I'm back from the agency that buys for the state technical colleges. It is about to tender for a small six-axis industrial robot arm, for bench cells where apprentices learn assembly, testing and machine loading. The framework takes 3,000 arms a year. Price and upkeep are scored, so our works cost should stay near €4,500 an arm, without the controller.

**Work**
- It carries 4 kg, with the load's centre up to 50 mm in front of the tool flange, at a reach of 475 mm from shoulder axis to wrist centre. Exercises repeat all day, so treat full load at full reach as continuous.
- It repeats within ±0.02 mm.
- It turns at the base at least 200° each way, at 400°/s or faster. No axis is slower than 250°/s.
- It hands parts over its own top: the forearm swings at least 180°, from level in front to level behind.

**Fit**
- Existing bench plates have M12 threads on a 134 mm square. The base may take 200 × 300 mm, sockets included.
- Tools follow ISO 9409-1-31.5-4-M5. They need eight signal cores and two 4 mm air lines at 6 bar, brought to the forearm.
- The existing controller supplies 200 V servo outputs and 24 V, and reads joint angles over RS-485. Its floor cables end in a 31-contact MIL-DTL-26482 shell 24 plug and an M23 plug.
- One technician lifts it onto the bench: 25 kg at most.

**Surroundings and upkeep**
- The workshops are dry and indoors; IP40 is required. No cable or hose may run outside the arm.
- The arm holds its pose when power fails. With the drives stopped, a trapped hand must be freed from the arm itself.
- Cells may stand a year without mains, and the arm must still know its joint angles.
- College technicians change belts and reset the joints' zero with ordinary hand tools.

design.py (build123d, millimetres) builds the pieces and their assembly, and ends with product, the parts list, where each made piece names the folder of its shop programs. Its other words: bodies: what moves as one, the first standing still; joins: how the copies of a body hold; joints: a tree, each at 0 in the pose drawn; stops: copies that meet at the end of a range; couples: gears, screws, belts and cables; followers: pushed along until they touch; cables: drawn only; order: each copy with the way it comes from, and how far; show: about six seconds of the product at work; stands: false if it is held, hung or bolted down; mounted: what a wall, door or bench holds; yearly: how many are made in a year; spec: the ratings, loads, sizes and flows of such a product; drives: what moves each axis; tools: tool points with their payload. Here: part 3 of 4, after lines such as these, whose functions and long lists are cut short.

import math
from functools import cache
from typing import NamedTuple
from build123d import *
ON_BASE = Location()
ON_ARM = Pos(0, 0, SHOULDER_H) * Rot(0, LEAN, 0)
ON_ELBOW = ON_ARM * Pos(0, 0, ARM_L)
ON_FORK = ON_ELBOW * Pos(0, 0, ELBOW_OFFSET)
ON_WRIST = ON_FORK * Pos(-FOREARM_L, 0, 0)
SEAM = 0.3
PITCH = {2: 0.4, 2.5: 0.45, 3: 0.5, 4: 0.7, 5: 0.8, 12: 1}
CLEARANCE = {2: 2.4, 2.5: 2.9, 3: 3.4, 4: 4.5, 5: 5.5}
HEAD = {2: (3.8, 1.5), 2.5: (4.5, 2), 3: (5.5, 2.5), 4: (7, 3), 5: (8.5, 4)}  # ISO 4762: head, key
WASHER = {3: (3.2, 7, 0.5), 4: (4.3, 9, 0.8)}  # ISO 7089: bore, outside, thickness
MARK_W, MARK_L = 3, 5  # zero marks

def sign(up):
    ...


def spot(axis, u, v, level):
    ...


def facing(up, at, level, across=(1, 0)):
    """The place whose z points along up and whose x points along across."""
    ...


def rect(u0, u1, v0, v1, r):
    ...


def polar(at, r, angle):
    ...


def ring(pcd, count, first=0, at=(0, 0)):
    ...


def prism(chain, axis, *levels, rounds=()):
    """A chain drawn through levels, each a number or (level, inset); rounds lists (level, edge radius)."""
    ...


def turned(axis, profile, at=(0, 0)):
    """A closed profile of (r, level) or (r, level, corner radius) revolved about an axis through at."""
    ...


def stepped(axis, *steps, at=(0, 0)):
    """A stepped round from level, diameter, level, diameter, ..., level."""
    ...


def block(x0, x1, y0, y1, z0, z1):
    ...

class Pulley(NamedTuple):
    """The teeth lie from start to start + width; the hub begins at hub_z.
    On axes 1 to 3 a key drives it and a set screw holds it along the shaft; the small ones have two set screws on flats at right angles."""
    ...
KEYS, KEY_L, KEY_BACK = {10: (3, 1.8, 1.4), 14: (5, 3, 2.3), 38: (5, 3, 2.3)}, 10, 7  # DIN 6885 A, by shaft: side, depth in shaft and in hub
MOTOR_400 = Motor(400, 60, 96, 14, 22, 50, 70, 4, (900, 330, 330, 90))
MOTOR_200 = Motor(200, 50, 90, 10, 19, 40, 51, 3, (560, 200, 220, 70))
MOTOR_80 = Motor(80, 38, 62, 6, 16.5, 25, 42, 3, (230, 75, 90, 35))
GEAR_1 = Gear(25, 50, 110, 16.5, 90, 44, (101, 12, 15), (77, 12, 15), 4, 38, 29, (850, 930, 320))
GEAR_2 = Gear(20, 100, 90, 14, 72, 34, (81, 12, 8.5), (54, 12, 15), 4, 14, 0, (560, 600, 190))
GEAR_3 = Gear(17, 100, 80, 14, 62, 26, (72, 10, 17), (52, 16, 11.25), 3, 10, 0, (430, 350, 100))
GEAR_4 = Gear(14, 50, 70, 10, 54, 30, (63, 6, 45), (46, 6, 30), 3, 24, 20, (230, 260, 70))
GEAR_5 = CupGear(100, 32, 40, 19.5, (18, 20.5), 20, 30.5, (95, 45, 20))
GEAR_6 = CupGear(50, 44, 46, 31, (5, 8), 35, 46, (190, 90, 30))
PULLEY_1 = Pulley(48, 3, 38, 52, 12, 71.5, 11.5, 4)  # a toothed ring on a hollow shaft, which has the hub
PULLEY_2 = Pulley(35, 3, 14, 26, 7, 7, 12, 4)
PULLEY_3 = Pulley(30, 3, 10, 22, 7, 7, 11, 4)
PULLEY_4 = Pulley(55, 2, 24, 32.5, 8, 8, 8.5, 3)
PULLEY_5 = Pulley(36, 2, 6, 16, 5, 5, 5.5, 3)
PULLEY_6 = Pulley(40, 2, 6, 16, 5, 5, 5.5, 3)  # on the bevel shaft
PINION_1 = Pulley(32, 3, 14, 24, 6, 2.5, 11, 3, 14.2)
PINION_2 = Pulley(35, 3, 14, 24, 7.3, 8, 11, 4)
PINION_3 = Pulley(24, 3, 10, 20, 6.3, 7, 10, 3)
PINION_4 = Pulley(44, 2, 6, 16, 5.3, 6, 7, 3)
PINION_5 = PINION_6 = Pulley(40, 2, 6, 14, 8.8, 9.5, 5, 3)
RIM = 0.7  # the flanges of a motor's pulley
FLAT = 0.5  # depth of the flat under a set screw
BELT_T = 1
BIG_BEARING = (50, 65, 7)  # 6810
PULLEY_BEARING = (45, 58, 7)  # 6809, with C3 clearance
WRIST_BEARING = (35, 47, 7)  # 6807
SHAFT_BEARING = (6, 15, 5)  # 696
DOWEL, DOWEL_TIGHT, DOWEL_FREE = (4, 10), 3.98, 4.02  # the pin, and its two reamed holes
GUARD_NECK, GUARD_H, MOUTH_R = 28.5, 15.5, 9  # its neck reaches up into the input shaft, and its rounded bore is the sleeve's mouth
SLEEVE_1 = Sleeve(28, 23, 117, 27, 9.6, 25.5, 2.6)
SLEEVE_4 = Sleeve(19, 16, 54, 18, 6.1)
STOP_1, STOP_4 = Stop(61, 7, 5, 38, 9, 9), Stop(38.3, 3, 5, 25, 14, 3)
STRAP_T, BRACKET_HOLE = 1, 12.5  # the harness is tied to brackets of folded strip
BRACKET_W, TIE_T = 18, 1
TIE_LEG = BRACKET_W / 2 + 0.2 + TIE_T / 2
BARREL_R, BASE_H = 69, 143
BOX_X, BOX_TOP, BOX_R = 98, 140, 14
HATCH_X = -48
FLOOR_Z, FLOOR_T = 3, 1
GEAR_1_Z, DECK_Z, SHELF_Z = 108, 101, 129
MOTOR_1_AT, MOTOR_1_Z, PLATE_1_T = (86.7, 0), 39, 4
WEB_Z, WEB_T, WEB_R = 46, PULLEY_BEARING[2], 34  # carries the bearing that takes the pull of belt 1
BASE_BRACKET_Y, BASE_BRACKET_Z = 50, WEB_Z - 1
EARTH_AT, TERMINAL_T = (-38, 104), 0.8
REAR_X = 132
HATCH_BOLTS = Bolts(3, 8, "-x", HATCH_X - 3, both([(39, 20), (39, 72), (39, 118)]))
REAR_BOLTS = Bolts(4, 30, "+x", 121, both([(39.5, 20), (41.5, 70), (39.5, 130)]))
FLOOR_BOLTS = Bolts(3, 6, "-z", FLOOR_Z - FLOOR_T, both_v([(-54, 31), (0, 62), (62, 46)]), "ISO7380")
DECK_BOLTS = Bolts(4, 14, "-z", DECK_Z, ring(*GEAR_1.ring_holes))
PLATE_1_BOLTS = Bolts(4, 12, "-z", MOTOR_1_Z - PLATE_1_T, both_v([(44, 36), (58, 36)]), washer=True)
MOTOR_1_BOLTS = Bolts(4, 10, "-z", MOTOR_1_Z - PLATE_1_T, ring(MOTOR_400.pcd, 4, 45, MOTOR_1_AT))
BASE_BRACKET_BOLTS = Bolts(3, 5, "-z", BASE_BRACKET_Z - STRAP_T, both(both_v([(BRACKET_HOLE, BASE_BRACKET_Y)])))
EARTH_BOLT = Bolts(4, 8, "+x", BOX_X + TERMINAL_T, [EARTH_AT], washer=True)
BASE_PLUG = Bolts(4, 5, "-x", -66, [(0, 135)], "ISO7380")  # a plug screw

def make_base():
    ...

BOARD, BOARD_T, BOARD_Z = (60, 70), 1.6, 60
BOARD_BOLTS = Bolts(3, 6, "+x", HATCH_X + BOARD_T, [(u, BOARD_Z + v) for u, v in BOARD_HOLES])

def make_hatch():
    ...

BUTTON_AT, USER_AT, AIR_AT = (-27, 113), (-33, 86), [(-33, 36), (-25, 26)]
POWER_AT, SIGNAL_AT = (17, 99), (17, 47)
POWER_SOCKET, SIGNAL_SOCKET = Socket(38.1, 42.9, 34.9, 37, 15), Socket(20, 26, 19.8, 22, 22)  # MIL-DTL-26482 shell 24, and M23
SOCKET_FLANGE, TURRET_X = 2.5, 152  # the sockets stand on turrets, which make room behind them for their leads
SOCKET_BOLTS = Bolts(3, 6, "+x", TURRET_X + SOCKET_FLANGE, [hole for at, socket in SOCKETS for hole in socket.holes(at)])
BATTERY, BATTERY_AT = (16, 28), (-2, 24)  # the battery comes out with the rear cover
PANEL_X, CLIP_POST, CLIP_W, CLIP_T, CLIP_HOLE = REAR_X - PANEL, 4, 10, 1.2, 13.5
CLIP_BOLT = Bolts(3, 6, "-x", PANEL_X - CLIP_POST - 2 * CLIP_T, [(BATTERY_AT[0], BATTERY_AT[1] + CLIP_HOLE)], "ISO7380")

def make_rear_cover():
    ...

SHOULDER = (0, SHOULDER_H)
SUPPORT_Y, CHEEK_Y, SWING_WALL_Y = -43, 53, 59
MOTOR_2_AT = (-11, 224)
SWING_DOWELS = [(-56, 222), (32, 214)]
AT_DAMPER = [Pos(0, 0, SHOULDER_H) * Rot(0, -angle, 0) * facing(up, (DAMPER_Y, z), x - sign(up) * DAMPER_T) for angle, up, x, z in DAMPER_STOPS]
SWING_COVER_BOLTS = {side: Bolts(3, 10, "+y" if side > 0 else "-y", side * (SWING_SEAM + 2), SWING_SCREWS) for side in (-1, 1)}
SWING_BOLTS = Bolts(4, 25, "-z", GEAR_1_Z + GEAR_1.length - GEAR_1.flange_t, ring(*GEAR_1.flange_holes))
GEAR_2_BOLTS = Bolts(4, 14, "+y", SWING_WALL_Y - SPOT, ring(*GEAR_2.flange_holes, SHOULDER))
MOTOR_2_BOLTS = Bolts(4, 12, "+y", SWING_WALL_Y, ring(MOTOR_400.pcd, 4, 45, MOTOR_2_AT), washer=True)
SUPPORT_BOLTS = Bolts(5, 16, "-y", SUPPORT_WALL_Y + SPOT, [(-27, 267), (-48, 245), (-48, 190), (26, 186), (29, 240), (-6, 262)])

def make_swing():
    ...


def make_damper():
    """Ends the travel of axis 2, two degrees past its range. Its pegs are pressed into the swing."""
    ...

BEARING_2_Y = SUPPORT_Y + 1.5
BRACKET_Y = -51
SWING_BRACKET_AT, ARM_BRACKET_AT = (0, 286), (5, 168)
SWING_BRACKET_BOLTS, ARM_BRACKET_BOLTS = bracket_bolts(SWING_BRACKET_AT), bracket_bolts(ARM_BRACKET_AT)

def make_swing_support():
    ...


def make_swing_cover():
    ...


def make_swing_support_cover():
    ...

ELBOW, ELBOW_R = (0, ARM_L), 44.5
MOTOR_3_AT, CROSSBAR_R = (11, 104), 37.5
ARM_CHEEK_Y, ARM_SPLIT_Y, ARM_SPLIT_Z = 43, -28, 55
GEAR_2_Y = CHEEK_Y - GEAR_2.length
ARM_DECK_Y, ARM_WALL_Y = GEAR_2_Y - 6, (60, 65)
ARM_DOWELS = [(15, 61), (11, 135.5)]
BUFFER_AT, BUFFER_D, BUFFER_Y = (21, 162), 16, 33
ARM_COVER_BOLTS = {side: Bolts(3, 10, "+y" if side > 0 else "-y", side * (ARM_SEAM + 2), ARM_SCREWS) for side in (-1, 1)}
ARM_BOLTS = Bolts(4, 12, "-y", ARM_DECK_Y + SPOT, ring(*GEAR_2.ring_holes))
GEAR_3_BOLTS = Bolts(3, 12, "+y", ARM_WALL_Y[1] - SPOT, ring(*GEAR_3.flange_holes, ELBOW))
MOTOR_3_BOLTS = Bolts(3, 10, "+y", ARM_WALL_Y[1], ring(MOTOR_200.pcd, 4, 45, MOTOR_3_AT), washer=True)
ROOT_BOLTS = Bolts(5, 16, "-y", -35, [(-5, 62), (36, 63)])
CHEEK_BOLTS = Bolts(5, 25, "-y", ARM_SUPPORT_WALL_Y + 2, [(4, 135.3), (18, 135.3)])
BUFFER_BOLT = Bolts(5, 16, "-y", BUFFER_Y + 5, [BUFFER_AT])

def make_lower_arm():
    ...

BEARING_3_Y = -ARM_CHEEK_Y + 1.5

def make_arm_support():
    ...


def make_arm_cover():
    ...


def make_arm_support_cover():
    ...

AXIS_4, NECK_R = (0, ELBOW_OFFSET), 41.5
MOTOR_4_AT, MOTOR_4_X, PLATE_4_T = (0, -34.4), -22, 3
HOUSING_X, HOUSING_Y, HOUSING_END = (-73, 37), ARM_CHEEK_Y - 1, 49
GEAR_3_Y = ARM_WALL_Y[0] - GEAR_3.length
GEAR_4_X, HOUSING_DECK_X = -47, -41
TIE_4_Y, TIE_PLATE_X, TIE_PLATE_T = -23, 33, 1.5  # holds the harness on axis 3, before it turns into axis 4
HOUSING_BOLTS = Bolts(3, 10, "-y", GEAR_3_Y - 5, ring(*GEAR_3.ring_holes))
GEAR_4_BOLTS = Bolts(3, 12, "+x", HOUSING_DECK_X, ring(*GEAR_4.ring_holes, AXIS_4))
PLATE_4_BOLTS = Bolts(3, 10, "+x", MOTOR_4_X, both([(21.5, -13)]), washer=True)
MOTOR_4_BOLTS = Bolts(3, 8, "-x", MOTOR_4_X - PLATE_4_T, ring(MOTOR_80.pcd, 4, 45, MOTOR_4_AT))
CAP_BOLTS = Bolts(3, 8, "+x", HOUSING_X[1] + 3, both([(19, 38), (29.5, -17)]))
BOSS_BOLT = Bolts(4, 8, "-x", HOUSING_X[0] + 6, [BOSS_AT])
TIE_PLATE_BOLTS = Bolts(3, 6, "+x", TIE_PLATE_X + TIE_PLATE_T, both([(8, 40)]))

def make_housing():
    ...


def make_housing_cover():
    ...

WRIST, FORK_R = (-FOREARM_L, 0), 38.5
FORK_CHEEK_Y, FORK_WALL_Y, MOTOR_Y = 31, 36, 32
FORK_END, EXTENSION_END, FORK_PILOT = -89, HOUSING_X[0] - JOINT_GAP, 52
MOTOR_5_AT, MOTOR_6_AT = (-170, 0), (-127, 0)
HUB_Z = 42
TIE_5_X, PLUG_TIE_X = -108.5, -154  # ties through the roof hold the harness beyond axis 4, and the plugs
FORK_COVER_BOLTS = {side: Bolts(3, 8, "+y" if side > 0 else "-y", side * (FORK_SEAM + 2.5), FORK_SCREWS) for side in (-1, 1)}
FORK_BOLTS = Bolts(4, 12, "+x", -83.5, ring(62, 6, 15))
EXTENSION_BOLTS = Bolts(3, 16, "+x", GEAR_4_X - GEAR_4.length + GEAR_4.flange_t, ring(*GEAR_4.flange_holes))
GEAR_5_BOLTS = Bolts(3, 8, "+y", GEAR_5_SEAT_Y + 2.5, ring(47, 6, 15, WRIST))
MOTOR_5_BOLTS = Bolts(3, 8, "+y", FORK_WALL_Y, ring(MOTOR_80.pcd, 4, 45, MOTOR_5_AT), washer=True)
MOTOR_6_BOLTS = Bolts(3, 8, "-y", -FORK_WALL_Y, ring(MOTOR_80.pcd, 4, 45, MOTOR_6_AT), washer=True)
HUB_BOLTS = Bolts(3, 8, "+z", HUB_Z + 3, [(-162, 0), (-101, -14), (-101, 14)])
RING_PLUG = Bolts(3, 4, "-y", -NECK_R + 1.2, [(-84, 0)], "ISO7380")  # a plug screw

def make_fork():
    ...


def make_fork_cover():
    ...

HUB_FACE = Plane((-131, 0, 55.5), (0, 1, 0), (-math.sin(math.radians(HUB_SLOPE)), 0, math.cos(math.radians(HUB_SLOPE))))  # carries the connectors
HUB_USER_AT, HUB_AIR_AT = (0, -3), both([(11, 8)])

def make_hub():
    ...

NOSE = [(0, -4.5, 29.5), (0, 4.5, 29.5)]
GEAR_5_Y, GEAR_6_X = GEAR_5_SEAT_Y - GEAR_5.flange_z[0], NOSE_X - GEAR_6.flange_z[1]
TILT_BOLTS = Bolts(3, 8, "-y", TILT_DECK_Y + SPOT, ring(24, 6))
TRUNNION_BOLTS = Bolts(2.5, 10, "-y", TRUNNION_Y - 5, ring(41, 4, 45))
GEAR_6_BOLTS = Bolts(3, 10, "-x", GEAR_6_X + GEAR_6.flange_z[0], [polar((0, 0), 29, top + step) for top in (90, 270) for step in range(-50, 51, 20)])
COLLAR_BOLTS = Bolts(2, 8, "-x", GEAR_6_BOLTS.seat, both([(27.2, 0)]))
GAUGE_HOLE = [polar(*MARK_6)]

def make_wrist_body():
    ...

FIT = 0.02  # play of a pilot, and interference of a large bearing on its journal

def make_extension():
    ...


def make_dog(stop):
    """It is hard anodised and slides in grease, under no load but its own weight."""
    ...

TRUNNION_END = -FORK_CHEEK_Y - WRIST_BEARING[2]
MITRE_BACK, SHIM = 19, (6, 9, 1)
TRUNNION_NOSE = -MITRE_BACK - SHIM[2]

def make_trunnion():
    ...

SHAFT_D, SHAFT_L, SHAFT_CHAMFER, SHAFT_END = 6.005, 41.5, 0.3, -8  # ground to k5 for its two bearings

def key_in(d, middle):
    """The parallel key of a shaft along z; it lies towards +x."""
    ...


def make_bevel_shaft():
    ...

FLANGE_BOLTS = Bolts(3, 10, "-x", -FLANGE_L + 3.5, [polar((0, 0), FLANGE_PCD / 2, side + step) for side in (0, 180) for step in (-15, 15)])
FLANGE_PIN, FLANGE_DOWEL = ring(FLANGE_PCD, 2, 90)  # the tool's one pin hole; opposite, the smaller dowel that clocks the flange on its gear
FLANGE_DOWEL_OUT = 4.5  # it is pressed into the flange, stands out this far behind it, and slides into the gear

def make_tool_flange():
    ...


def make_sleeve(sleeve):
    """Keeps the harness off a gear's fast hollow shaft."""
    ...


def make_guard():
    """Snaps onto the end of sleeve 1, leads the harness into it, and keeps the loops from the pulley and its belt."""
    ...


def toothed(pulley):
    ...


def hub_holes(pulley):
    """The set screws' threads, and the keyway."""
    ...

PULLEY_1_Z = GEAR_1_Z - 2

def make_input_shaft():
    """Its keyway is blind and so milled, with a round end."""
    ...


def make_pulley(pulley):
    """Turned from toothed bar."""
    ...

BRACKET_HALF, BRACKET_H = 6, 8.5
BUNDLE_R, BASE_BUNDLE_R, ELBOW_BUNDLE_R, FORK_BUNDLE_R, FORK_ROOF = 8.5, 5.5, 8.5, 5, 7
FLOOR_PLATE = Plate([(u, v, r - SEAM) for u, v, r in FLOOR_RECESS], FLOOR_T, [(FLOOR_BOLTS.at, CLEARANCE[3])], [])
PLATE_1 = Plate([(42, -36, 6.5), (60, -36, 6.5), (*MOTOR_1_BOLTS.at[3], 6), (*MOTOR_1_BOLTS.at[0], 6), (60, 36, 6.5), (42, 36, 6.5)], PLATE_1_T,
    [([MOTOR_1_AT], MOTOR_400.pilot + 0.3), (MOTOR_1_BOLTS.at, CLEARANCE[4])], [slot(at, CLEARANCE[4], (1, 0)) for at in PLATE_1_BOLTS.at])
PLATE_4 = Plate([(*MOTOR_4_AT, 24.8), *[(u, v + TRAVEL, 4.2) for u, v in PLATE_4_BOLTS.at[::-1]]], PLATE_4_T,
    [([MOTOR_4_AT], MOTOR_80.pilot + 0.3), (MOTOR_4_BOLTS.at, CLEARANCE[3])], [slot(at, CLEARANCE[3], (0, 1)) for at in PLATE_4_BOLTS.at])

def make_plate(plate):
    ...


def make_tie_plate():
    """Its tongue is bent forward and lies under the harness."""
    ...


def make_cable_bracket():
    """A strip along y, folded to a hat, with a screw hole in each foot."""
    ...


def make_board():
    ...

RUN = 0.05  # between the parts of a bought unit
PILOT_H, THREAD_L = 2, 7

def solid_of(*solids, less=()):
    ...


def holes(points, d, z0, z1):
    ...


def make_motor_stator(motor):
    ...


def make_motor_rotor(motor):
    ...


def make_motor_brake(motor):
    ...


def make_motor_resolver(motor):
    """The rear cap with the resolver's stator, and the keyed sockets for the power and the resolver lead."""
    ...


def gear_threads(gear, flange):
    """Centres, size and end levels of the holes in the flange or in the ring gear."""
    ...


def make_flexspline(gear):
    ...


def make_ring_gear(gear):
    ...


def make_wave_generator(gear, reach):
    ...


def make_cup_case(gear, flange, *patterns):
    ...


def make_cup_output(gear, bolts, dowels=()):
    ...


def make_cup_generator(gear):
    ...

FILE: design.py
@cache
def make_pinion(pulley):
    """A motor's flanged pulley."""
    end, rim = pulley.start + pulley.width, 2 * pulley.r + 4
    flanges = stepped("z", pulley.start - RIM, rim, pulley.start, pulley.bore + 2, end, rim, end + RIM)
    hub = stepped("z", pulley.hub_z, pulley.hub_d, pulley.hub_z + pulley.hub_l)
    return solid_of(flanges, hub, toothed(pulley), less=[stepped("z", 0, pulley.bore + FIT, end + RIM + pulley.hub_l), *hub_holes(pulley)])


@cache
def make_key(d):
    return solid_of(Pos(-d / 2, 0, 0) * key_in(d, 0))


# The bevel room is packed with 8 g of the reducers' grease; sealed bearings and flange sealant under trunnion and gears keep it in
MITRE = Pulley(20, math.pi, 6, 16, 6, 9, 4.3, 3)  # module 1


def involute(module, teeth, r, backlash):
    """Half the angle that a 20 degree tooth takes at the radius r."""
    base = module * teeth / 2 * math.cos(math.radians(20))
    roll = lambda radius: math.tan(a := math.acos(min(base / radius, 1))) - a
    return (math.pi / 2 - backlash / module) / teeth + roll(module * teeth / 2) - roll(r)


def make_mitre_gear():
    """Back face at z = 0, apex at MITRE_BACK."""
    r, s, apex = MITRE.teeth / 2, math.sqrt(0.5), Vector(0, 0, MITRE_BACK)
    cone, toe = r / s, 1 - MITRE.width * s / r

    def heel(height, side):
        across, along = polar((0, 0), cone + height, side * math.degrees(involute(1, 2 * cone, cone + height, 0.15)))
        return Vector(r + (across - cone) * s, along, MITRE_BACK - r + (across - cone) * s)

    corners = [heel(h, side) for side in (-1, 1) for h in (-1.6, -0.7, 0, 0.5, 0.95)[::-side]]
    tooth = Solid.make_loft([Wire.make_polygon([apex + (p - apex) * k for p in corners]) for k in (1, toe)], ruled=True)
    root = (r - 1.3 * s, MITRE_BACK - r - 1.3 * s)
    tip = (root[0] * toe, MITRE_BACK - (MITRE_BACK - root[1]) * toe)
    body = turned("z", [(0, 0), (MITRE.hub_d / 2, 0), (MITRE.hub_d / 2, MITRE.hub_l), (root[0], root[1] - 0.8), root, tip, (0, tip[1])])
    return solid_of(body, *[Rot(0, 0, 360 * k / MITRE.teeth) * tooth for k in range(MITRE.teeth)],
        less=[stepped("z", 0, MITRE.bore + FIT, MITRE_BACK), *hub_holes(MITRE)])


def make_belt(up, middle, width, wheels):
    """A timing belt over two (centre, pulley), drawn as its back."""
    chain = [(*at, pulley.r) for at, pulley in wheels]
    return solid_of(prism(chain, up, (middle - width / 2, -BELT_T), (middle + width / 2, -BELT_T)), less=[prism(chain, up, middle - width, middle + width)])


def make_ring(bearing, outer):
    bore, d, wide = bearing
    split = bore + 0.32 * (d - bore)
    r, seat = (split / 2 + RUN, d / 2) if outer else (split / 2, bore / 2)
    groove = [(r, wide / 2 - 1.2), (r - 0.5, wide / 2), (r, wide / 2 + 1.2)]
    return solid_of(turned("z", [(seat, wide), (seat, 0), (r, 0), *groove, (r, wide)]))


def hexagon(across, z0, z1):
    return Solid.extrude(Face(Wire.make_polygon([(*p, z0) for p in ring(across / math.cos(math.pi / 6), 6)])), (0, 0, z1 - z0))


@cache
def make_screw(size, length, standard):
    head, key = HEAD[size]
    r = size / 2
    shank = [(0, -length), (r - 0.35, -length), (r, -length + 0.35), (r, 0)]
    if standard == "ISO4026":
        return solid_of(turned("z", [*shank, (0, 0)]), less=[hexagon(r, -0.4 * length, 0)])
    if standard == "ISO7380":
        return solid_of(turned("z", [*shank, (0.95 * size, 0), (0.95 * size, 0.1 * size), (0.75 * size, 0.35 * size), (0.4 * size, 0.55 * size),
            (0, 0.55 * size)]), less=[hexagon(key - 0.5, 0.2 * size, size)])
    return solid_of(turned("z", [*shank, (head / 2, 0), (head / 2, 0.9 * size), (head / 2 - 0.1 * size, size), (0, size)]),
        less=[hexagon(key, 0.45 * size, size)])


@cache
def make_washer(size):
    bore, d, thick = WASHER[size]
    return solid_of(stepped("z", 0, d, thick), less=[stepped("z", 0, bore, thick)])


def make_ring_terminal():
    barrel_r = 1.8
    return solid_of(stepped("z", 0, 8, TERMINAL_T), block(-barrel_r, barrel_r, -8, 0, 0, TERMINAL_T),
        stepped("y", -13, 2 * barrel_r, -6, at=(0, barrel_r + 0.2)), less=[stepped("z", 0, WASHER[4][0], TERMINAL_T)])


def make_dowel():
    d, length = DOWEL
    return solid_of(turned("z", [(0, 0), (d / 2 - 0.4, 0), (d / 2, 0.4), (d / 2, length - 0.4), (d / 2 - 0.4, length), (0, length)]))


def make_buffer():
    high, seat, bore = ARM_CHEEK_Y - BUFFER_Y, ARM_CHEEK_Y - BUFFER_BOLT.seat, CLEARANCE[BUFFER_BOLT.size] / 2
    return solid_of(turned("z", [(bore, 0), (BUFFER_D / 2, 0), (BUFFER_D / 2, high, 1.5), (4.6, high), (4.6, seat), (bore, seat)]))


def make_battery():
    """A shrink-wrapped half AA cell, lying in its clip."""
    r, end = BATTERY[0] / 2, BATTERY[1] / 2
    return solid_of(turned("y", [(0, -end), (r, -end, 1.5), (r, end, 1.5), (0, end)], (0, r + CLIP_T)))


def make_battery_clip():
    """Its screw draws the two tabs together, and the loop tight."""
    r, half, end = BATTERY[0] / 2, CLIP_W / 2, CLIP_HOLE + CLIP_W / 2
    loop, cell = (stepped("y", -half, 2 * radius, half, at=(0, r + CLIP_T)) for radius in (r + CLIP_T, r - 0.02))
    return solid_of(loop, block(0, end, -half, half, 0, 2 * CLIP_T),
        less=[cell, block(0, end, -half, half, CLIP_T - 0.05, CLIP_T + 0.05), *holes([(CLIP_HOLE, 0)], CLEARANCE[3], 0, 2 * CLIP_T)])


def make_cable_tie(r, bridge):
    """Round a bridge of that thickness, whose face is at z = 0, and the harness that lies on it."""
    half = TIE_LEG - TIE_T / 2
    loop = [(0.3 - half, 0.3 - bridge, 0.3), (half - 0.3, 0.3 - bridge, 0.3), (half - r, r, r), (r - half, r, r)]
    return solid_of(prism(loop, "y", (-1.8, -TIE_T), (1.8, -TIE_T)), block(half, half + 4.5, -3, 3, 3, 8), less=[prism(loop, "y", -3, 3)])


class Plug(NamedTuple):
    long: float
    wide: float
    rating: str


# Power and signal plugs have housings of different pitch, and no two in the wrist mate with each other
POWER_PLUG, SIGNAL_PLUG = Plug(25, 11, "6 poles at 3 mm pitch, 250 V 5 A"), Plug(22, 7, "8 poles at 2 mm pitch, 50 V 2 A")
PLUGS = {"power 6": (POWER_PLUG, "Y"), "signal 6": (SIGNAL_PLUG, "Y"), "user": (SIGNAL_PLUG, "Z"), "signal 5": (SIGNAL_PLUG, "X"), "power 5": (POWER_PLUG, "X")}
PLUG_H, LATCH_H, PLUG_Z, PLUG_ROW = 9, 2.5, 22.5, sum(plug.wide for plug, _ in PLUGS.values())

CODING_RIB = {"X": (-1,), "Y": (1,), "Z": (-1, 1)}  # the sides of the latch on which it stands


def make_plug(plug, coding):
    """A mated pair of keyed in-line connectors from x = 0 forward, with its latch and its coding ribs on top."""
    half = plug.wide / 2
    ribs = [block(-12, -6, side * (half - 1), side * half, PLUG_H, PLUG_H + 1) for side in CODING_RIB[coding]]
    return solid_of(block(-plug.long, 0, -half, half, 0, PLUG_H), block(-13, -4, -1.5, 1.5, PLUG_H, PLUG_H + LATCH_H), *ribs)


def make_plug_tie():
    """Round the five plugs, and up through the fork's roof."""
    wide, half, top = PLUG_ROW / 2, TIE_LEG - TIE_T / 2, PLUG_Z + PLUG_H
    side = [(wide - 0.05, PLUG_Z + 0.05, 0.05), (wide - 0.05, top - 0.05, 0.05), (half + 1.2, top + 1.2, -1.2), (half - 0.3, HUB_Z - 0.3, 0.3)]
    loop = side + [(-y, z, r) for y, z, r in side[::-1]]
    return solid_of(prism(loop, "x", (-1.8, -TIE_T), (1.8, -TIE_T)), block(-3, 3, -wide, -wide - 4.5, top - 5, top), less=[prism(loop, "x", -3, 3)])


def make_shim():
    return solid_of(stepped("z", 0, SHIM[1], SHIM[2]), less=[stepped("z", 0, SHIM[0] + 0.1, SHIM[2])])


# ---------------------------------------------------------------- Fittings, on a panel's face at z = 0
FITTING_NECK, SOCKET_NECK = 8, 12


def make_user_socket(high):
    """Its tail of eight loose cores is potted in its neck. The tail's crimped contacts pass through the M12 hole, and are then clipped into their plug."""
    return solid_of(stepped("z", -FITTING_NECK, 12, high - 9, 14, high), hexagon(15, 0, 3.5), less=[stepped("z", high - 5, 9, high)])


def make_air_fitting(high):
    """The hose inside the robot is pushed onto its neck."""
    return solid_of(stepped("z", -FITTING_NECK, 5, 0, 7, high - 2, 9, high), hexagon(8, 0, high - 4), less=[stepped("z", -FITTING_NECK, 2.5, 2, 4, high)])


def make_button():
    return solid_of(turned("z", [(0, -FITTING_NECK), (6, -FITTING_NECK), (6, 0), (8.5, 0), (8.5, 15, 2), (5.5, 15), (5.5, 12), (0, 13)]))


def make_floor_socket(socket):
    """A flanged receptacle for a floor cable."""
    half = socket.flange / 2
    body = stepped("z", -SOCKET_NECK, socket.neck, 0, socket.nose - 1, socket.high / 2, socket.nose, socket.high)
    return solid_of(body, prism(rect(-half, half, -half, half, 3), "z", 0, SOCKET_FLANGE),
        less=[stepped("z", socket.high - 10, socket.nose - 4, socket.high), *holes(socket.holes(), CLEARANCE[3], 0, SOCKET_FLANGE)])


# ---------------------------------------------------------------- Where the drives sit
FRAMES = {"base": ON_BASE, "swing": ON_BASE, "lower arm": ON_ARM, "elbow": ON_ELBOW, "forearm": ON_FORK, "wrist": ON_WRIST, "flange": ON_WRIST}
MOTOR = {1: MOTOR_400, 2: MOTOR_400, 3: MOTOR_200, 4: MOTOR_80, 5: MOTOR_80, 6: MOTOR_80}
PINION = {1: PINION_1, 2: PINION_2, 3: PINION_3, 4: PINION_4, 5: PINION_5, 6: PINION_6}
PULLEY = {1: PULLEY_1, 2: PULLEY_2, 3: PULLEY_3, 4: PULLEY_4, 5: PULLEY_5, 6: PULLEY_6}
GEAR = {1: GEAR_1, 2: GEAR_2, 3: GEAR_3, 4: GEAR_4, 5: GEAR_5, 6: GEAR_6}
PINION_GAP = PILOT_H + 0.5


class Stage(NamedTuple):
    """A motor and its belt: the link that carries them, the way the shaft points, the motor's face, the driven pulley's axis and hub."""
    body: str
    up: str
    motor_at: tuple
    face: float
    across: tuple
    gear_at: tuple
    hub: float
    belt: float


STAGE = {
    1: Stage("base", "-z", MOTOR_1_AT, MOTOR_1_Z, (0, 1), (0, 0), PULLEY_1_Z, 9),
    2: Stage("swing", "+y", MOTOR_2_AT, CHEEK_Y, (-1, 0), SHOULDER, CHEEK_Y + 3, 9),
    3: Stage("lower arm", "+y", MOTOR_3_AT, ARM_WALL_Y[0], (0, 1), ELBOW, ARM_WALL_Y[0] + 2, 9),
    4: Stage("elbow", "-x", MOTOR_4_AT, MOTOR_4_X, (-1, 0), AXIS_4, GEAR_4_X + 0.5, 6),
    5: Stage("forearm", "+y", MOTOR_5_AT, MOTOR_Y, (-1, 0), WRIST, FORK_WALL_Y + 3, 4),
    6: Stage("forearm", "-y", MOTOR_6_AT, -MOTOR_Y, (1, 0), WRIST, TRUNNION_END - SHIM[2], 4),
}
AT_MOTOR = {k: FRAMES[s.body] * facing(s.up, s.motor_at, s.face, s.across) for k, s in STAGE.items()}
AT_PINION = {k: place * Pos(0, 0, PINION_GAP) for k, place in AT_MOTOR.items()}
AT_GEAR = {
    1: ON_BASE * facing("+z", (0, 0), GEAR_1_Z),
    2: ON_BASE * facing("+y", SHOULDER, GEAR_2_Y),
    3: ON_ARM * facing("+y", ELBOW, GEAR_3_Y),
    4: ON_ELBOW * facing("-x", AXIS_4, GEAR_4_X),
    5: ON_WRIST * facing("+y", (0, 0), GEAR_5_Y),
    6: ON_WRIST * facing("+x", (0, 0), GEAR_6_X),
}
AT_OUTPUT = {**AT_GEAR, 2: ON_ARM * facing("+y", (0, 0), GEAR_2_Y)}
AT_SHAFT = ON_WRIST * facing("-y", (0, 0), SHAFT_END)
AT_MITRE = [ON_WRIST * facing("+y", (0, 0), -MITRE_BACK, (0, 1)), ON_WRIST * facing("+x", (0, 0), -MITRE_BACK, polar((0, 0), 1, 180 / MITRE.teeth))]
AT_INPUT = {**AT_GEAR, 6: AT_MITRE[1] * Pos(0, 0, GEAR_6_X + MITRE_BACK)}
AT_PULLEY = {k: FRAMES[s.body] * facing("+x" if k == 4 else s.up, s.gear_at, s.hub) for k, s in STAGE.items()}
INPUT_REACH = {1: 14, 2: 22, 3: 19, 4: 16.5}
AT_MOTOR_KEY = {k: AT_MOTOR[k] * Pos(MOTOR[k].shaft / 2, 0, MOTOR[k].reach - KEY_BACK) for k in (1, 2, 3)}
AT_GEAR_KEY = {k: AT_INPUT[k] * Pos(GEAR[k].shaft / 2, 0, KEY_BACK - INPUT_REACH[k] if GEAR[k].hollow else GEAR[k].length + INPUT_REACH[k] - KEY_BACK)
    for k in (1, 2, 3)}
AT_DOG = {1: Pos(0, 0, BASE_H - STOP_1.depth), 4: ON_ELBOW * facing("-x", AXIS_4, HOUSING_X[0] + STOP_4.depth, (0, -1))}
GUARD_Z = GEAR_1_Z + GEAR_1.length - SLEEVE_1.length - GUARD_H
GEAR_5_FLANGE, GEAR_6_FLANGE = [(0, -0.1, 26.4), (0, 0.1, 26.4)], [(u, v, r - SEAM) for u, v, r in NOSE]
GEAR_5_HOLES = [(u - WRIST[0], -v) for u, v in GEAR_5_BOLTS.at]
GEAR_6_HOLES = [(GAUGE_HOLE, MARK_W), *[(bolts.at, bolts.size) for bolts in (GEAR_6_BOLTS, COLLAR_BOLTS)]]
AT_BRACKET = [ON_BASE * facing("-y", SWING_BRACKET_AT, BRACKET_Y), ON_ARM * facing("-y", ARM_BRACKET_AT, BRACKET_Y)]
AT_BASE_BRACKET = [facing("-z", (0, side * BASE_BRACKET_Y), BASE_BRACKET_Z, (0, -side)) for side in (-1, 1)]
ON_BRACKET = Pos(0, 0, BRACKET_H + STRAP_T)
PLUG_WIDTHS = [plug.wide for plug, _ in PLUGS.values()]
PLUG_X, PLUG_Y = -137, {strand: sum(PLUG_WIDTHS[:k]) + (PLUG_WIDTHS[k] - PLUG_ROW) / 2 for k, strand in enumerate(PLUGS)}
BASE_USER_PLUG = (96, -34.5, USER_AT[1] - PLUG_H / 2)  # it hangs in its lead, beside motor 1
AT_BATTERY = facing("-x", BATTERY_AT, PANEL_X - CLIP_POST, (0, 1))
AT_HUB = [ON_FORK * HUB_FACE.location * Pos(*at) for at in (HUB_USER_AT, *HUB_AIR_AT)]

# The screws of covers and connectors are A2 stainless; those that carry load are class 12.9, and in aluminium are tightened as 8.8 (M3 1.2, M4 2.8, M5 5.5 Nm).
# The arm support's root and cheek screws, which stand on machined seats, are tightened to 8 Nm.
# All screws and set screws go in with medium thread locker.
SCREWS = {  # pattern, the link that it moves with
    "Hatch screw": (HATCH_BOLTS, "base"), "Board screw": (BOARD_BOLTS, "base"), "Rear cover screw": (REAR_BOLTS, "base"),
    "Socket screw": (SOCKET_BOLTS, "base"),
    "Bottom screw": (FLOOR_BOLTS, "base"), "Clip screw": (CLIP_BOLT, "base"), "Deck screw": (DECK_BOLTS, "base"), "Plate 1 screw": (PLATE_1_BOLTS, "base"),
    "Motor 1 screw": (MOTOR_1_BOLTS, "base"), "Base plug screw": (BASE_PLUG, "base"), "Base bracket screw": (BASE_BRACKET_BOLTS, "base"),
    "Earth screw": (EARTH_BOLT, "base"),
    "Swing screw": (SWING_BOLTS, "swing"), "Gear 2 screw": (GEAR_2_BOLTS, "swing"), "Motor 2 screw": (MOTOR_2_BOLTS, "swing"),
    "Swing support screw": (SUPPORT_BOLTS, "swing"),
    "Swing cover screw": (SWING_COVER_BOLTS[1], "swing"), "Swing support cover screw": (SWING_COVER_BOLTS[-1], "swing"),
    "Lower arm screw": (ARM_BOLTS, "lower arm"), "Gear 3 screw": (GEAR_3_BOLTS, "lower arm"), "Motor 3 screw": (MOTOR_3_BOLTS, "lower arm"),
    "Root screw": (ROOT_BOLTS, "lower arm"),
    "Cheek screw": (CHEEK_BOLTS, "lower arm"), "Buffer screw": (BUFFER_BOLT, "lower arm"), "Arm cover screw": (ARM_COVER_BOLTS[1], "lower arm"),
    "Arm support cover screw": (ARM_COVER_BOLTS[-1], "lower arm"),
    "Swing bracket screw": (SWING_BRACKET_BOLTS, "swing"), "Arm bracket screw": (ARM_BRACKET_BOLTS, "lower arm"),
    "Housing screw": (HOUSING_BOLTS, "elbow"), "Gear 4 screw": (GEAR_4_BOLTS, "elbow"), "Plate 4 screw": (PLATE_4_BOLTS, "elbow"),
    "Motor 4 screw": (MOTOR_4_BOLTS, "elbow"),
    "Housing cover screw": (CAP_BOLTS, "elbow"), "Boss screw": (BOSS_BOLT, "elbow"), "Tie plate screw": (TIE_PLATE_BOLTS, "elbow"),
    "Fork screw": (FORK_BOLTS, "forearm"), "Extension screw": (EXTENSION_BOLTS, "forearm"), "Gear 5 screw": (GEAR_5_BOLTS, "forearm"),
    "Motor 5 screw": (MOTOR_5_BOLTS, "forearm"),
    "Motor 6 screw": (MOTOR_6_BOLTS, "forearm"), "Hub screw": (HUB_BOLTS, "forearm"), "Ring plug screw": (RING_PLUG, "forearm"),
    "Right fork cover screw": (FORK_COVER_BOLTS[1], "forearm"), "Left fork cover screw": (FORK_COVER_BOLTS[-1], "forearm"),
    "Wrist screw": (TILT_BOLTS, "wrist"), "Trunnion screw": (TRUNNION_BOLTS, "wrist"), "Gear 6 screw": (GEAR_6_BOLTS, "wrist"),
    "Collar screw": (COLLAR_BOLTS, "wrist"), "Flange screw": (FLANGE_BOLTS, "flange"),
}


def screws(name):
    bolts, body = SCREWS[name]
    return [place * Pos(0, 0, bolts.lift) * make_screw(bolts.size, bolts.length, bolts.standard) for place in bolts.places(FRAMES[body])]


def washers(name):
    bolts, body = SCREWS[name]
    return [place * make_washer(bolts.size) for place in bolts.places(FRAMES[body])]


def set_screw_length(pulley):
    return max(length for length in (3, 4, 5, 6, 8) if length <= (pulley.hub_d - pulley.bore) / 2 + FLAT)


def set_screws(place, pulley):
    length = set_screw_length(pulley)
    screw = make_screw(pulley.screw, length, "ISO4026")
    return [place * facing(way, (0, pulley.screw_z), pulley.bore / 2 - FLAT + length) * screw for way in pulley.screw_ways]


def belt(k):
    s = STAGE[k]
    middle = s.face + sign(s.up) * (PINION_GAP + PINION[k].start + PINION[k].width / 2)
    return FRAMES[s.body] * make_belt(s.up, middle, s.belt, [(s.motor_at, PINION[k]), (s.gear_at, PULLEY[k])])


def wrist_plug(strand):
    return ON_FORK * Pos(PLUG_X, PLUG_Y[strand], PLUG_Z) * make_plug(*PLUGS[strand])


def motors(make, *axes):
    piece = make(MOTOR[axes[0]])
    return [AT_MOTOR[k] * piece for k in axes]


if __name__ == "__main__":
    fork_cover, dowel, mitre, shim = make_fork_cover(), make_dowel(), make_mitre_gear(), make_shim()
    damper = make_damper()
    big_bearings = [ON_BASE * facing("+y", SHOULDER, BEARING_2_Y), ON_ARM * facing("+y", ELBOW, BEARING_3_Y)]
    shaft_bearings = [ON_WRIST * facing("+y", (0, 0), y) for y in (TRUNNION_NOSE - SHAFT_BEARING[2], TRUNNION_END)]
    wrist_bearing = ON_WRIST * facing("+y", (0, 0), TRUNNION_END)
    assembly = Compound(children=[
        ON_BASE * make_base(),  # Base-1
        ON_BASE * make_hatch(),  # Hatch-1
        ON_BASE * make_rear_cover(),  # Rear cover-1
        Pos(0, 0, FLOOR_Z - FLOOR_T) * make_plate(FLOOR_PLATE),  # Bottom plate-1
        AT_BATTERY * make_battery(),  # Battery-1
        AT_BATTERY * make_battery_clip(),  # Battery clip-1
        facing("+x", (0, BOARD_Z), HATCH_X) * make_board(),  # Measurement board-1
        Pos(0, 0, MOTOR_1_Z - PLATE_1_T) * make_plate(PLATE_1),  # Motor plate 1-1
        facing("+x", POWER_AT, TURRET_X) * make_floor_socket(POWER_SOCKET),  # Power socket-1
        facing("+x", SIGNAL_AT, TURRET_X) * make_floor_socket(SIGNAL_SOCKET),  # Signal socket-1
        facing("+x", EARTH_AT, BOX_X) * make_ring_terminal(),  # Earth terminal-1
        facing("+x", USER_AT, REAR_X) * make_user_socket(30),  # Base user socket-1
        Pos(BASE_USER_PLUG) * make_plug(*PLUGS["user"]),  # Base user plug-1
        facing("+x", BUTTON_AT, REAR_X) * make_button(),  # Brake release button-1
        *[facing("+x", at, REAR_X) * make_air_fitting(12) for at in AIR_AT],  # Base air fitting
        ON_BASE * make_swing(),  # Swing-1
        ON_BASE * make_swing_support(),  # Swing support-1
        ON_BASE * make_swing_cover(),  # Swing cover-1
        ON_BASE * make_swing_support_cover(),  # Swing support cover-1
        Pos(0, 0, GEAR_1_Z + GEAR_1.length) * make_sleeve(SLEEVE_1),  # Cable sleeve 1-1
        Pos(0, 0, GUARD_Z) * make_guard(),  # Cable guard-1
        AT_DOG[1] * make_dog(STOP_1),  # Stop dog 1-1
        *[place * damper for place in AT_DAMPER],  # Damper
        *[facing("-y", at, SUPPORT_Y + DOWEL[1] / 2) * dowel for at in SWING_DOWELS],  # Swing dowel
        ON_ARM * make_lower_arm(),  # Lower arm-1
        ON_ARM * make_arm_support(),  # Arm support-1
        ON_ARM * make_arm_cover(),  # Arm cover-1
        ON_ARM * make_arm_support_cover(),  # Arm support cover-1
        ON_ARM * facing("-y", BUFFER_AT, ARM_CHEEK_Y) * make_buffer(),  # Buffer-1
        *[ON_ARM * facing("-y", at, ARM_SPLIT_Y + DOWEL[1] / 2) * dowel for at in ARM_DOWELS],  # Arm dowel
        *[place * make_cable_bracket() for place in AT_BRACKET + AT_BASE_BRACKET],  # Cable bracket
        *[place * ON_BRACKET * make_cable_tie(BUNDLE_R, STRAP_T) for place in AT_BRACKET],  # Cable tie
        *[place * ON_BRACKET * make_cable_tie(BASE_BUNDLE_R, STRAP_T) for place in AT_BASE_BRACKET],  # Base cable tie
        ON_ELBOW * make_housing(),  # Elbow housing-1
        ON_ELBOW * make_housing_cover(),  # Housing cover-1
        ON_ELBOW * facing("+x", (0, 0), MOTOR_4_X - PLATE_4_T) * make_plate(PLATE_4),  # Motor plate 4-1
        ON_ELBOW * facing("+x", (0, 0), TIE_PLATE_X) * make_tie_plate(),  # Tie plate-1
        ON_ELBOW * facing("+z", (0, TIE_4_Y), -ELBOW_BUNDLE_R) * make_cable_tie(ELBOW_BUNDLE_R, TIE_PLATE_T),  # Elbow cable tie-1
        AT_DOG[4] * make_dog(STOP_4),  # Stop dog 4-1
        ON_FORK * make_extension(),  # Extension-1
        ON_FORK * facing("-x", (0, 0), EXTENSION_END - 3) * make_sleeve(SLEEVE_4),  # Cable sleeve 4-1
        ON_FORK * make_fork(),  # Wrist fork-1
        ON_FORK * facing("-z", (TIE_5_X, 0), HUB_Z - FORK_ROOF, (0, 1)) * make_cable_tie(FORK_BUNDLE_R, FORK_ROOF),  # Fork cable tie-1
        wrist_plug("power 5"),  # Wrist plug power 5-1
        wrist_plug("power 6"),  # Wrist plug power 6-1
        wrist_plug("signal 5"),  # Wrist plug signal 5-1
        wrist_plug("signal 6"),  # Wrist plug signal 6-1
        wrist_plug("user"),  # Wrist plug user-1
        ON_FORK * Pos(PLUG_TIE_X, 0, 0) * make_plug_tie(),  # Plug tie-1
        *[ON_FORK * Rot(turn, 0, 0) * fork_cover for turn in (0, 180)],  # Fork cover
        ON_FORK * make_hub(),  # User hub-1
        AT_HUB[0] * make_user_socket(9),  # Hub user socket-1
        *[place * make_air_fitting(10) for place in AT_HUB[1:]],  # Hub air fitting
        ON_WRIST * make_wrist_body(),  # Wrist body-1
        ON_WRIST * make_trunnion(),  # Trunnion-1
        AT_SHAFT * make_bevel_shaft(),  # Bevel shaft-1
        *[place * mitre for place in AT_MITRE],  # Mitre gear
        *[place * Pos(0, 0, -SHIM[2]) * shim for place in (AT_MITRE[0], ON_WRIST * facing("+y", (0, 0), TRUNNION_END), AT_MITRE[1])],  # Shim
        ON_WRIST * make_tool_flange(),  # Tool flange-1
        AT_GEAR[6] * Pos(*FLANGE_DOWEL, FLANGE_DOWEL_OUT - DOWEL[1]) * dowel,  # Flange dowel-1
        *[place * make_ring(BIG_BEARING, False) for place in big_bearings],  # Support bearing inner ring
        *[place * make_ring(BIG_BEARING, True) for place in big_bearings],  # Support bearing outer ring
        Pos(0, 0, WEB_Z) * make_ring(PULLEY_BEARING, False),  # Pulley bearing inner ring-1
        Pos(0, 0, WEB_Z) * make_ring(PULLEY_BEARING, True),  # Pulley bearing outer ring-1
        wrist_bearing * make_ring(WRIST_BEARING, False),  # Wrist bearing inner ring-1
        wrist_bearing * make_ring(WRIST_BEARING, True),  # Wrist bearing outer ring-1
        *[place * make_ring(SHAFT_BEARING, False) for place in shaft_bearings],  # Shaft bearing inner ring
        *[place * make_ring(SHAFT_BEARING, True) for place in shaft_bearings],  # Shaft bearing outer ring
        AT_OUTPUT[1] * make_flexspline(GEAR_1),  # Gear 1 flexspline-1
        AT_GEAR[1] * make_ring_gear(GEAR_1),  # Gear 1 ring gear-1
        AT_INPUT[1] * make_wave_generator(GEAR_1, INPUT_REACH[1]),  # Gear 1 wave generator-1
        AT_GEAR[2] * make_flexspline(GEAR_2),  # Gear 2 flexspline-1
        AT_OUTPUT[2] * make_ring_gear(GEAR_2),  # Gear 2 ring gear-1
        AT_INPUT[2] * make_wave_generator(GEAR_2, INPUT_REACH[2]),  # Gear 2 wave generator-1
        AT_GEAR[3] * make_flexspline(GEAR_3),  # Gear 3 flexspline-1
        AT_OUTPUT[3] * make_ring_gear(GEAR_3),  # Gear 3 ring gear-1
        AT_INPUT[3] * make_wave_generator(GEAR_3, INPUT_REACH[3]),  # Gear 3 wave generator-1
        AT_OUTPUT[4] * make_flexspline(GEAR_4),  # Gear 4 flexspline-1
        AT_GEAR[4] * make_ring_gear(GEAR_4),  # Gear 4 ring gear-1
        AT_INPUT[4] * make_wave_generator(GEAR_4, INPUT_REACH[4]),  # Gear 4 wave generator-1
        AT_GEAR[5] * make_cup_case(GEAR_5, GEAR_5_FLANGE, (GEAR_5_HOLES, GEAR_5_BOLTS.size)),  # Gear 5 ring gear-1
        AT_OUTPUT[5] * make_cup_output(GEAR_5, TILT_BOLTS.at),  # Gear 5 flexspline-1
        AT_INPUT[5] * make_cup_generator(GEAR_5),  # Gear 5 wave generator-1
        AT_GEAR[6] * make_cup_case(GEAR_6, GEAR_6_FLANGE, *GEAR_6_HOLES),  # Gear 6 ring gear-1
        AT_OUTPUT[6] * make_cup_output(GEAR_6, FLANGE_BOLTS.at, [FLANGE_DOWEL]),  # Gear 6 flexspline-1
        AT_INPUT[6] * make_cup_generator(GEAR_6),  # Gear 6 wave generator-1
        *motors(make_motor_stator, 1, 2),  # Motor 400 W stator
        *motors(make_motor_rotor, 1, 2),  # Motor 400 W rotor
        *motors(make_motor_brake, 1, 2),  # Motor 400 W brake
        *motors(make_motor_resolver, 1, 2),  # Motor 400 W resolver
        *motors(make_motor_stator, 3),  # Motor 200 W stator
        *motors(make_motor_rotor, 3),  # Motor 200 W rotor
        *motors(make_motor_brake, 3),  # Motor 200 W brake
        *motors(make_motor_resolver, 3),  # Motor 200 W resolver
        *motors(make_motor_stator, 4, 5, 6),  # Motor 80 W stator
        *motors(make_motor_rotor, 4, 5, 6),  # Motor 80 W rotor
        *motors(make_motor_brake, 4, 5, 6),  # Motor 80 W brake
        *motors(make_motor_resolver, 4, 5, 6),  # Motor 80 W resolver
        *[at[k] * make_key(MOTOR[k].shaft) for k in (1, 2) for at in (AT_MOTOR_KEY, AT_GEAR_KEY)],  # Large key
        *[at[3] * make_key(MOTOR[3].shaft) for at in (AT_MOTOR_KEY, AT_GEAR_KEY)],  # Small key
        AT_PULLEY[1] * make_input_shaft(),  # Input shaft 1-1
        AT_PINION[1] * make_pinion(PINION[1]),  # Motor pulley 1-1
        *set_screws(AT_PINION[1], PINION[1]),  # Motor pulley 1 set screw
        AT_PULLEY[1] * make_pulley(PULLEY[1]),  # Pulley 1-1

        *set_screws(AT_PULLEY[1], PULLEY[1]),  # Pulley 1 set screw
        belt(1),  # Belt 1-1
        AT_PINION[2] * make_pinion(PINION[2]),  # Motor pulley 2-1
        *set_screws(AT_PINION[2], PINION[2]),  # Motor pulley 2 set screw
        AT_PULLEY[2] * make_pulley(PULLEY[2]),  # Pulley 2-1
        *set_screws(AT_PULLEY[2], PULLEY[2]),  # Pulley 2 set screw
        belt(2),  # Belt 2-1
        AT_PINION[3] * make_pinion(PINION[3]),  # Motor pulley 3-1
        *set_screws(AT_PINION[3], PINION[3]),  # Motor pulley 3 set screw
        AT_PULLEY[3] * make_pulley(PULLEY[3]),  # Pulley 3-1
        *set_screws(AT_PULLEY[3], PULLEY[3]),  # Pulley 3 set screw
        belt(3),  # Belt 3-1
        AT_PINION[4] * make_pinion(PINION[4]),  # Motor pulley 4-1
        *set_screws(AT_PINION[4], PINION[4]),  # Motor pulley 4 set screw
        AT_PULLEY[4] * make_pulley(PULLEY[4]),  # Pulley 4-1
        *set_screws(AT_PULLEY[4], PULLEY[4]),  # Pulley 4 set screw
        belt(4),  # Belt 4-1
        AT_PINION[5] * make_pinion(PINION[5]),  # Motor pulley 5-1
        *set_screws(AT_PINION[5], PINION[5]),  # Motor pulley 5 set screw
        AT_PULLEY[5] * make_pulley(PULLEY[5]),  # Pulley 5-1
        *set_screws(AT_PULLEY[5], PULLEY[5]),  # Pulley 5 set screw
        belt(5),  # Belt 5-1
        AT_PINION[6] * make_pinion(PINION[6]),  # Motor pulley 6-1
        *set_screws(AT_PINION[6], PINION[6]),  # Motor pulley 6 set screw
        AT_PULLEY[6] * make_pulley(PULLEY[6]),  # Pulley 6-1
        *set_screws(AT_PULLEY[6], PULLEY[6]),  # Pulley 6 set screw
        belt(6),  # Belt 6-1
        *[screw for place in AT_MITRE for screw in set_screws(place, MITRE)],  # Mitre gear set screw
        *screws("Hatch screw"),  # Hatch screw
        *screws("Board screw"),  # Board screw
        *screws("Rear cover screw"),  # Rear cover screw
        *screws("Socket screw"),  # Socket screw
        *screws("Bottom screw"),  # Bottom screw
        *screws("Clip screw"),  # Clip screw
        *screws("Deck screw"),  # Deck screw
        *screws("Plate 1 screw"),  # Plate 1 screw
        *screws("Motor 1 screw"),  # Motor 1 screw
        *screws("Base plug screw"),  # Base plug screw
        *screws("Base bracket screw"),  # Base bracket screw
        *screws("Earth screw"),  # Earth screw
        *screws("Swing screw"),  # Swing screw
        *screws("Gear 2 screw"),  # Gear 2 screw
        *screws("Motor 2 screw"),  # Motor 2 screw
        *screws("Swing support screw"),  # Swing support screw
        *screws("Swing cover screw"),  # Swing cover screw
        *screws("Swing support cover screw"),  # Swing support cover screw
        *screws("Lower arm screw"),  # Lower arm screw
        *screws("Gear 3 screw"),  # Gear 3 screw
        *screws("Motor 3 screw"),  # Motor 3 screw
        *screws("Root screw"),  # Root screw
        *screws("Cheek screw"),  # Cheek screw
        *screws("Buffer screw"),  # Buffer screw
        *screws("Arm cover screw"),  # Arm cover screw
        *screws("Arm support cover screw"),  # Arm support cover screw
        *screws("Swing bracket screw"),  # Swing bracket screw
        *screws("Arm bracket screw"),  # Arm bracket screw
        *screws("Housing screw"),  # Housing screw
        *screws("Gear 4 screw"),  # Gear 4 screw
        *screws("Plate 4 screw"),  # Plate 4 screw
        *screws("Motor 4 screw"),  # Motor 4 screw
        *screws("Housing cover screw"),  # Housing cover screw
        *screws("Boss screw"),  # Boss screw
        *screws("Tie plate screw"),  # Tie plate screw
        *screws("Fork screw"),  # Fork screw
        *screws("Extension screw"),  # Extension screw
        *screws("Gear 5 screw"),  # Gear 5 screw
        *screws("Motor 5 screw"),  # Motor 5 screw
        *screws("Motor 6 screw"),  # Motor 6 screw
        *screws("Hub screw"),  # Hub screw
        *screws("Ring plug screw"),  # Ring plug screw
        *screws("Right fork cover screw"),  # Right fork cover screw
        *screws("Left fork cover screw"),  # Left fork cover screw
        *screws("Wrist screw"),  # Wrist screw
        *screws("Trunnion screw"),  # Trunnion screw
        *screws("Gear 6 screw"),  # Gear 6 screw
        *screws("Collar screw"),  # Collar screw
        *screws("Flange screw"),  # Flange screw
        *washers("Plate 1 screw"),  # Plate 1 washer
        *washers("Earth screw"),  # Earth washer
        *washers("Motor 2 screw"),  # Motor 2 washer
        *washers("Motor 3 screw"),  # Motor 3 washer
        *washers("Plate 4 screw"),  # Plate 4 washer
        *washers("Motor 5 screw"),  # Motor 5 washer
        *washers("Motor 6 screw"),  # Motor 6 washer
    ])


# ---------------------------------------------------------------- The product
def point(frame, *at):
    return [round(v, 3) for v in (frame * Pos(*at)).position]


def way(frame, up):
    return [round(v, 6) for v in (frame * Pos(spot(up, 0, 0, sign(up)))).position - frame.position]


def copies(name, count):
    return [f"{name}-{k + 1}" for k in range(count)]


def screw_copies(name):
    return copies(name, len(SCREWS[name][0].at))


def washer_name(name):
    return name.replace("screw", "washer")


def washer_copies(name):
    bolts = SCREWS[name][0]
    return copies(washer_name(name), len(bolts.at)) if bolts.washer else []


def motor_copy(k, part):
    return f"Motor {MOTOR[k].watts} W {part}-{sum(MOTOR[j] is MOTOR[k] for j in range(1, k + 1))}"


def motor_case(k):
    return [motor_copy(k, part) for part in ("stator", "brake", "resolver")]


def gear_parts(k):
    """The part on the link before the axis, the part on the link after it, and the input."""
    fixed, moved = {1: ("ring gear", "flexspline"), 2: ("flexspline", "ring gear"), 3: ("flexspline", "ring gear")}.get(k, ("ring gear", "flexspline"))
    return [f"Gear {k} {part}-1" for part in (fixed, moved, "wave generator")]


def thread(d, start, end, male=False):
    return {"male": male, "d": d, "pitch": PITCH[d], "from": list(start), "to": list(end)}


def threads(points, d, z0, z1):
    return [thread(d, (*at, z0), (*at, z1)) for at in points]


def set_screw_thread(pulley):
    return [thread(pulley.screw, *[spot(way, 0, pulley.screw_z, d / 2) for d in (pulley.hub_d, pulley.bore)]) for way in pulley.screw_ways]


def set_screw_copies(name, pulley):
    return copies(f"{name} set screw", len(pulley.screw_ways))


def belt_name(k):
    s = STAGE[k]
    span, (a, b) = math.dist(s.motor_at, s.gear_at), (PINION[k].pitch_r, PULLEY[k].pitch_r)
    teeth = round((2 * span + math.pi * (a + b) + (b - a) ** 2 / span) / PINION[k].pitch)
    return f"timing belt {teeth * PINION[k].pitch}-{PINION[k].pitch}GT-{s.belt}"


PAINT = "#d9d9d7 paint"
CAST = ["Base", "Swing", "Swing support", "Lower arm", "Arm support", "Elbow housing", "Wrist fork", "Wrist body"]
DIE_CAST = ["Hatch", "Rear cover", "Swing cover", "Swing support cover", "Arm cover", "Arm support cover", "Housing cover", "Fork cover", "User hub"]
MADE = {
    **{name: ("aluminium A356", PAINT) for name in CAST},
    **{name: ("aluminium A380", PAINT) for name in DIE_CAST},
    "Extension": ("aluminium 6061-T6", PAINT), "Trunnion": ("aluminium 6061-T6", "aluminium"), "Bevel shaft": ("steel C45", "steel"),
    "Tool flange": ("steel C45", "blackened steel"), **{name: ("aluminium 1050-H14", "aluminium") for name in ("Stop dog 1", "Stop dog 4")},
    **{name: ("aluminium 6061-T6", "aluminium") for name in ("Input shaft 1", *(f"Pulley {k}" for k in STAGE))},
    **{name: ("acetal (POM)", "white plastic") for name in ("Cable sleeve 1", "Cable sleeve 4", "Cable guard")},
    "Damper": ("rubber NBR", "light grey rubber"),
    **{name: ("steel DC01", "zinc steel") for name in ("Bottom plate", "Cable bracket", "Tie plate")},
    **{name: ("mild steel S235", "zinc steel") for name in ("Motor plate 1", "Motor plate 4")},
    "Measurement board": ("FR4", "green plastic"),
}
pieces = {name: {"folder": name.lower().replace(" ", "_"), "material": material, "finish": finish} for name, (material, finish) in MADE.items()}


def buy(name, what, material, finish, grams, tapped=()):
    pieces[name] = {"bought": what, "material": material, "finish": finish, "grams": grams, **({"threads": list(tapped)} if tapped else {})}


for motor in (MOTOR_400, MOTOR_200, MOTOR_80):
    what = f"AC servo motor 200 V {motor.watts} W, rated {motor.watts / 314:.2f} Nm at 3000 rpm, frame {motor.frame}, "
    what += "short build to order, with 24 V holding brake and resolver" + (", flying leads" if motor is MOTOR_80 else ", keyed shaft")
    for part, finish, grams in zip(("stator", "rotor", "brake", "resolver"), ("#2b2b2e paint", "steel", "#55585c paint", "black plastic"), motor.grams):
        buy(f"Motor {motor.watts} W {part}", what, "steel", finish, grams,
            threads(ring(motor.pcd, 4, 45), motor.screw, 0, -THREAD_L - 1) if part == "stator" else ())
for k, gear in GEAR.items():
    if k < 5:
        what = f"strain wave reducer size {gear.size} {gear.ratio}:1, sealed, with crossed roller bearing"
        tapped = [() if gear.hollow else threads(*gear_threads(gear, True)), threads(*gear_threads(gear, False)), ()]
        parts = ("flexspline", "ring gear", "wave generator")
    else:
        what = f"strain wave reducer size 11 {gear.ratio}:1 case {gear.case_d}, sealed, with crossed roller bearing"
        tapped = [(), threads((TILT_BOLTS if k == 5 else FLANGE_BOLTS).at, 3, 0, 5.5), ()]
        parts = ("ring gear", "flexspline", "wave generator")
    for part, grams, holes_in in zip(parts, gear.grams, tapped):
        buy(f"Gear {k} {part}", what, "steel", "blackened steel" if k == 6 else "steel", grams, holes_in)
    pinion = PINION[k]
    buy(f"Motor pulley {k}", f"flanged timing pulley {pinion.teeth} teeth {pinion.pitch}GT bore {pinion.bore}", "aluminium", "aluminium",
        round(pinion.r ** 2 * (pinion.start + pinion.width) / 170), set_screw_thread(pinion))
    buy(f"Belt {k}", belt_name(k), "rubber CR", "black rubber", STAGE[k].belt)
    for name, wheel in ((f"Motor pulley {k} set screw", pinion), (f"Pulley {k} set screw", PULLEY[k])):
        pieces[name] = {"bought": f"ISO4026 M{wheel.screw}x{set_screw_length(wheel)}"}
for name, (bolts, _) in SCREWS.items():
    stainless = any(word in name for word in ("cover", "plug", "Hatch", "Hub", "Socket", "Bottom"))
    pieces[name] = {"bought": f"{bolts.standard} M{bolts.size}x{bolts.length}",
        "finish": "blackened steel" if name == "Flange screw" else "stainless steel" if stainless else "zinc steel"}
    if bolts.washer:
        pieces[washer_name(name)] = {"bought": f"ISO7089 M{bolts.size}", "finish": "zinc steel"}
for part, share in (("inner", 0.4), ("outer", 0.6)):
    buy(f"Support bearing {part} ring", "ball bearing 6810-2RS 50x65x7", "steel", "steel", round(52 * share))
    buy(f"Pulley bearing {part} ring", "ball bearing 6809-2RS C3 45x58x7", "steel", "steel", round(40 * share))
    buy(f"Wrist bearing {part} ring", "ball bearing 6807-2RS 35x47x7", "steel", "steel", round(29 * share))
    buy(f"Shaft bearing {part} ring", "ball bearing 696-2RS 6x15x5", "steel", "steel", round(4 * share, 1))
for name, k in (("Large key", 1), ("Small key", 3)):
    side = KEYS[MOTOR[k].shaft][0]
    buy(name, f"parallel key DIN 6885 A {side}x{side}x{KEY_L}", "steel", "steel", round(side * side * KEY_L / 140, 1))
for name in ("Swing dowel", "Arm dowel", "Flange dowel"):
    pieces[name] = {"bought": f"ISO2338 {DOWEL[0]}x{DOWEL[1]}"}
pieces["Mitre gear set screw"] = {"bought": f"ISO4026 M3x{set_screw_length(MITRE)}"}
buy("Mitre gear", "hardened mitre bevel gear module 1, 20 teeth, bore 6", "steel", "steel", 15, set_screw_thread(MITRE))
for name in ("Cable tie", "Base cable tie", "Elbow cable tie", "Fork cable tie"):
    buy(name, "cable tie 3.6 x 140", "PA6", "black plastic", 0.5)
buy("Plug tie", "cable tie 3.6 x 200", "PA6", "black plastic", 0.7)
for name, (plug, coding) in {**{f"Wrist plug {strand}": kind for strand, kind in PLUGS.items()}, "Base user plug": PLUGS["user"]}.items():
    buy(name, f"latching in-line connector pair, {plug.rating}, coding {coding}", "PA6", "black plastic", 3 if plug is POWER_PLUG else 2)
buy("Earth terminal", "crimp ring terminal M4 for 1.5 mm2, tinned", "copper", "nickel", 1)
buy("Shim", "shim washer 6x9x1", "steel", "steel", 0.3)
buy("Buffer", "hard rubber buffer 16x10 on a steel bush for M5", "rubber NBR", "light grey rubber", 5)
buy("Battery", "lithium thionyl chloride battery pack 3.6 V 1.2 Ah with fuse, lead and plug", "plastic", "blue plastic", 12)
buy("Battery clip", "nylon P-clip 16 x 10 for an M3 screw", "PA6", "white plastic", 1)
buy("Power socket", "flanged bayonet receptacle MIL-DTL-26482 insert 24-31, 31 contacts size 16, 250 V 13 A", "zinc", "nickel", 80)
buy("Signal socket", "M23 flanged receptacle, serial link and 24 V", "brass", "nickel", 55)
buy("Brake release button", "guarded push button M12, 24 V 3 A", "plastic", "black plastic", 12, [thread(12, (0, 0, 0), (0, 0, -FITTING_NECK), True)])
for end, finish, grams in (("Base", "nickel", 22), ("Hub", "black plastic", 10)):
    buy(f"{end} user socket", f"M12 8-pin panel connector 30 V 1.5 A, {'male' if end == 'Base' else 'female with cap'}, flying leads", "brass", finish, grams,
        [thread(12, (0, 0, 0), (0, 0, -FITTING_NECK), True)])
    buy(f"{end} air fitting", f"push-in bulkhead fitting M5 for 4 mm hose, 6 bar, {'long' if end == 'Base' else 'short'}", "brass", "nickel", 4,
        [thread(5, (0, 0, 0), (0, 0, -FITTING_NECK), True)])

LINKS = list(FRAMES)
MITRE_SCREWS = copies("Mitre gear set screw", 4)
WRIST_PLUGS = {strand: f"Wrist plug {strand}-1" for strand in sorted(PLUGS, key=lambda strand: -abs(PLUG_Y[strand]))}  # the outer ones first
MOTOR_KEY, GEAR_KEY = {1: ["Large key-1"], 2: ["Large key-3"], 3: ["Small key-1"]}, {1: ["Large key-2"], 2: ["Large key-4"], 3: ["Small key-2"]}
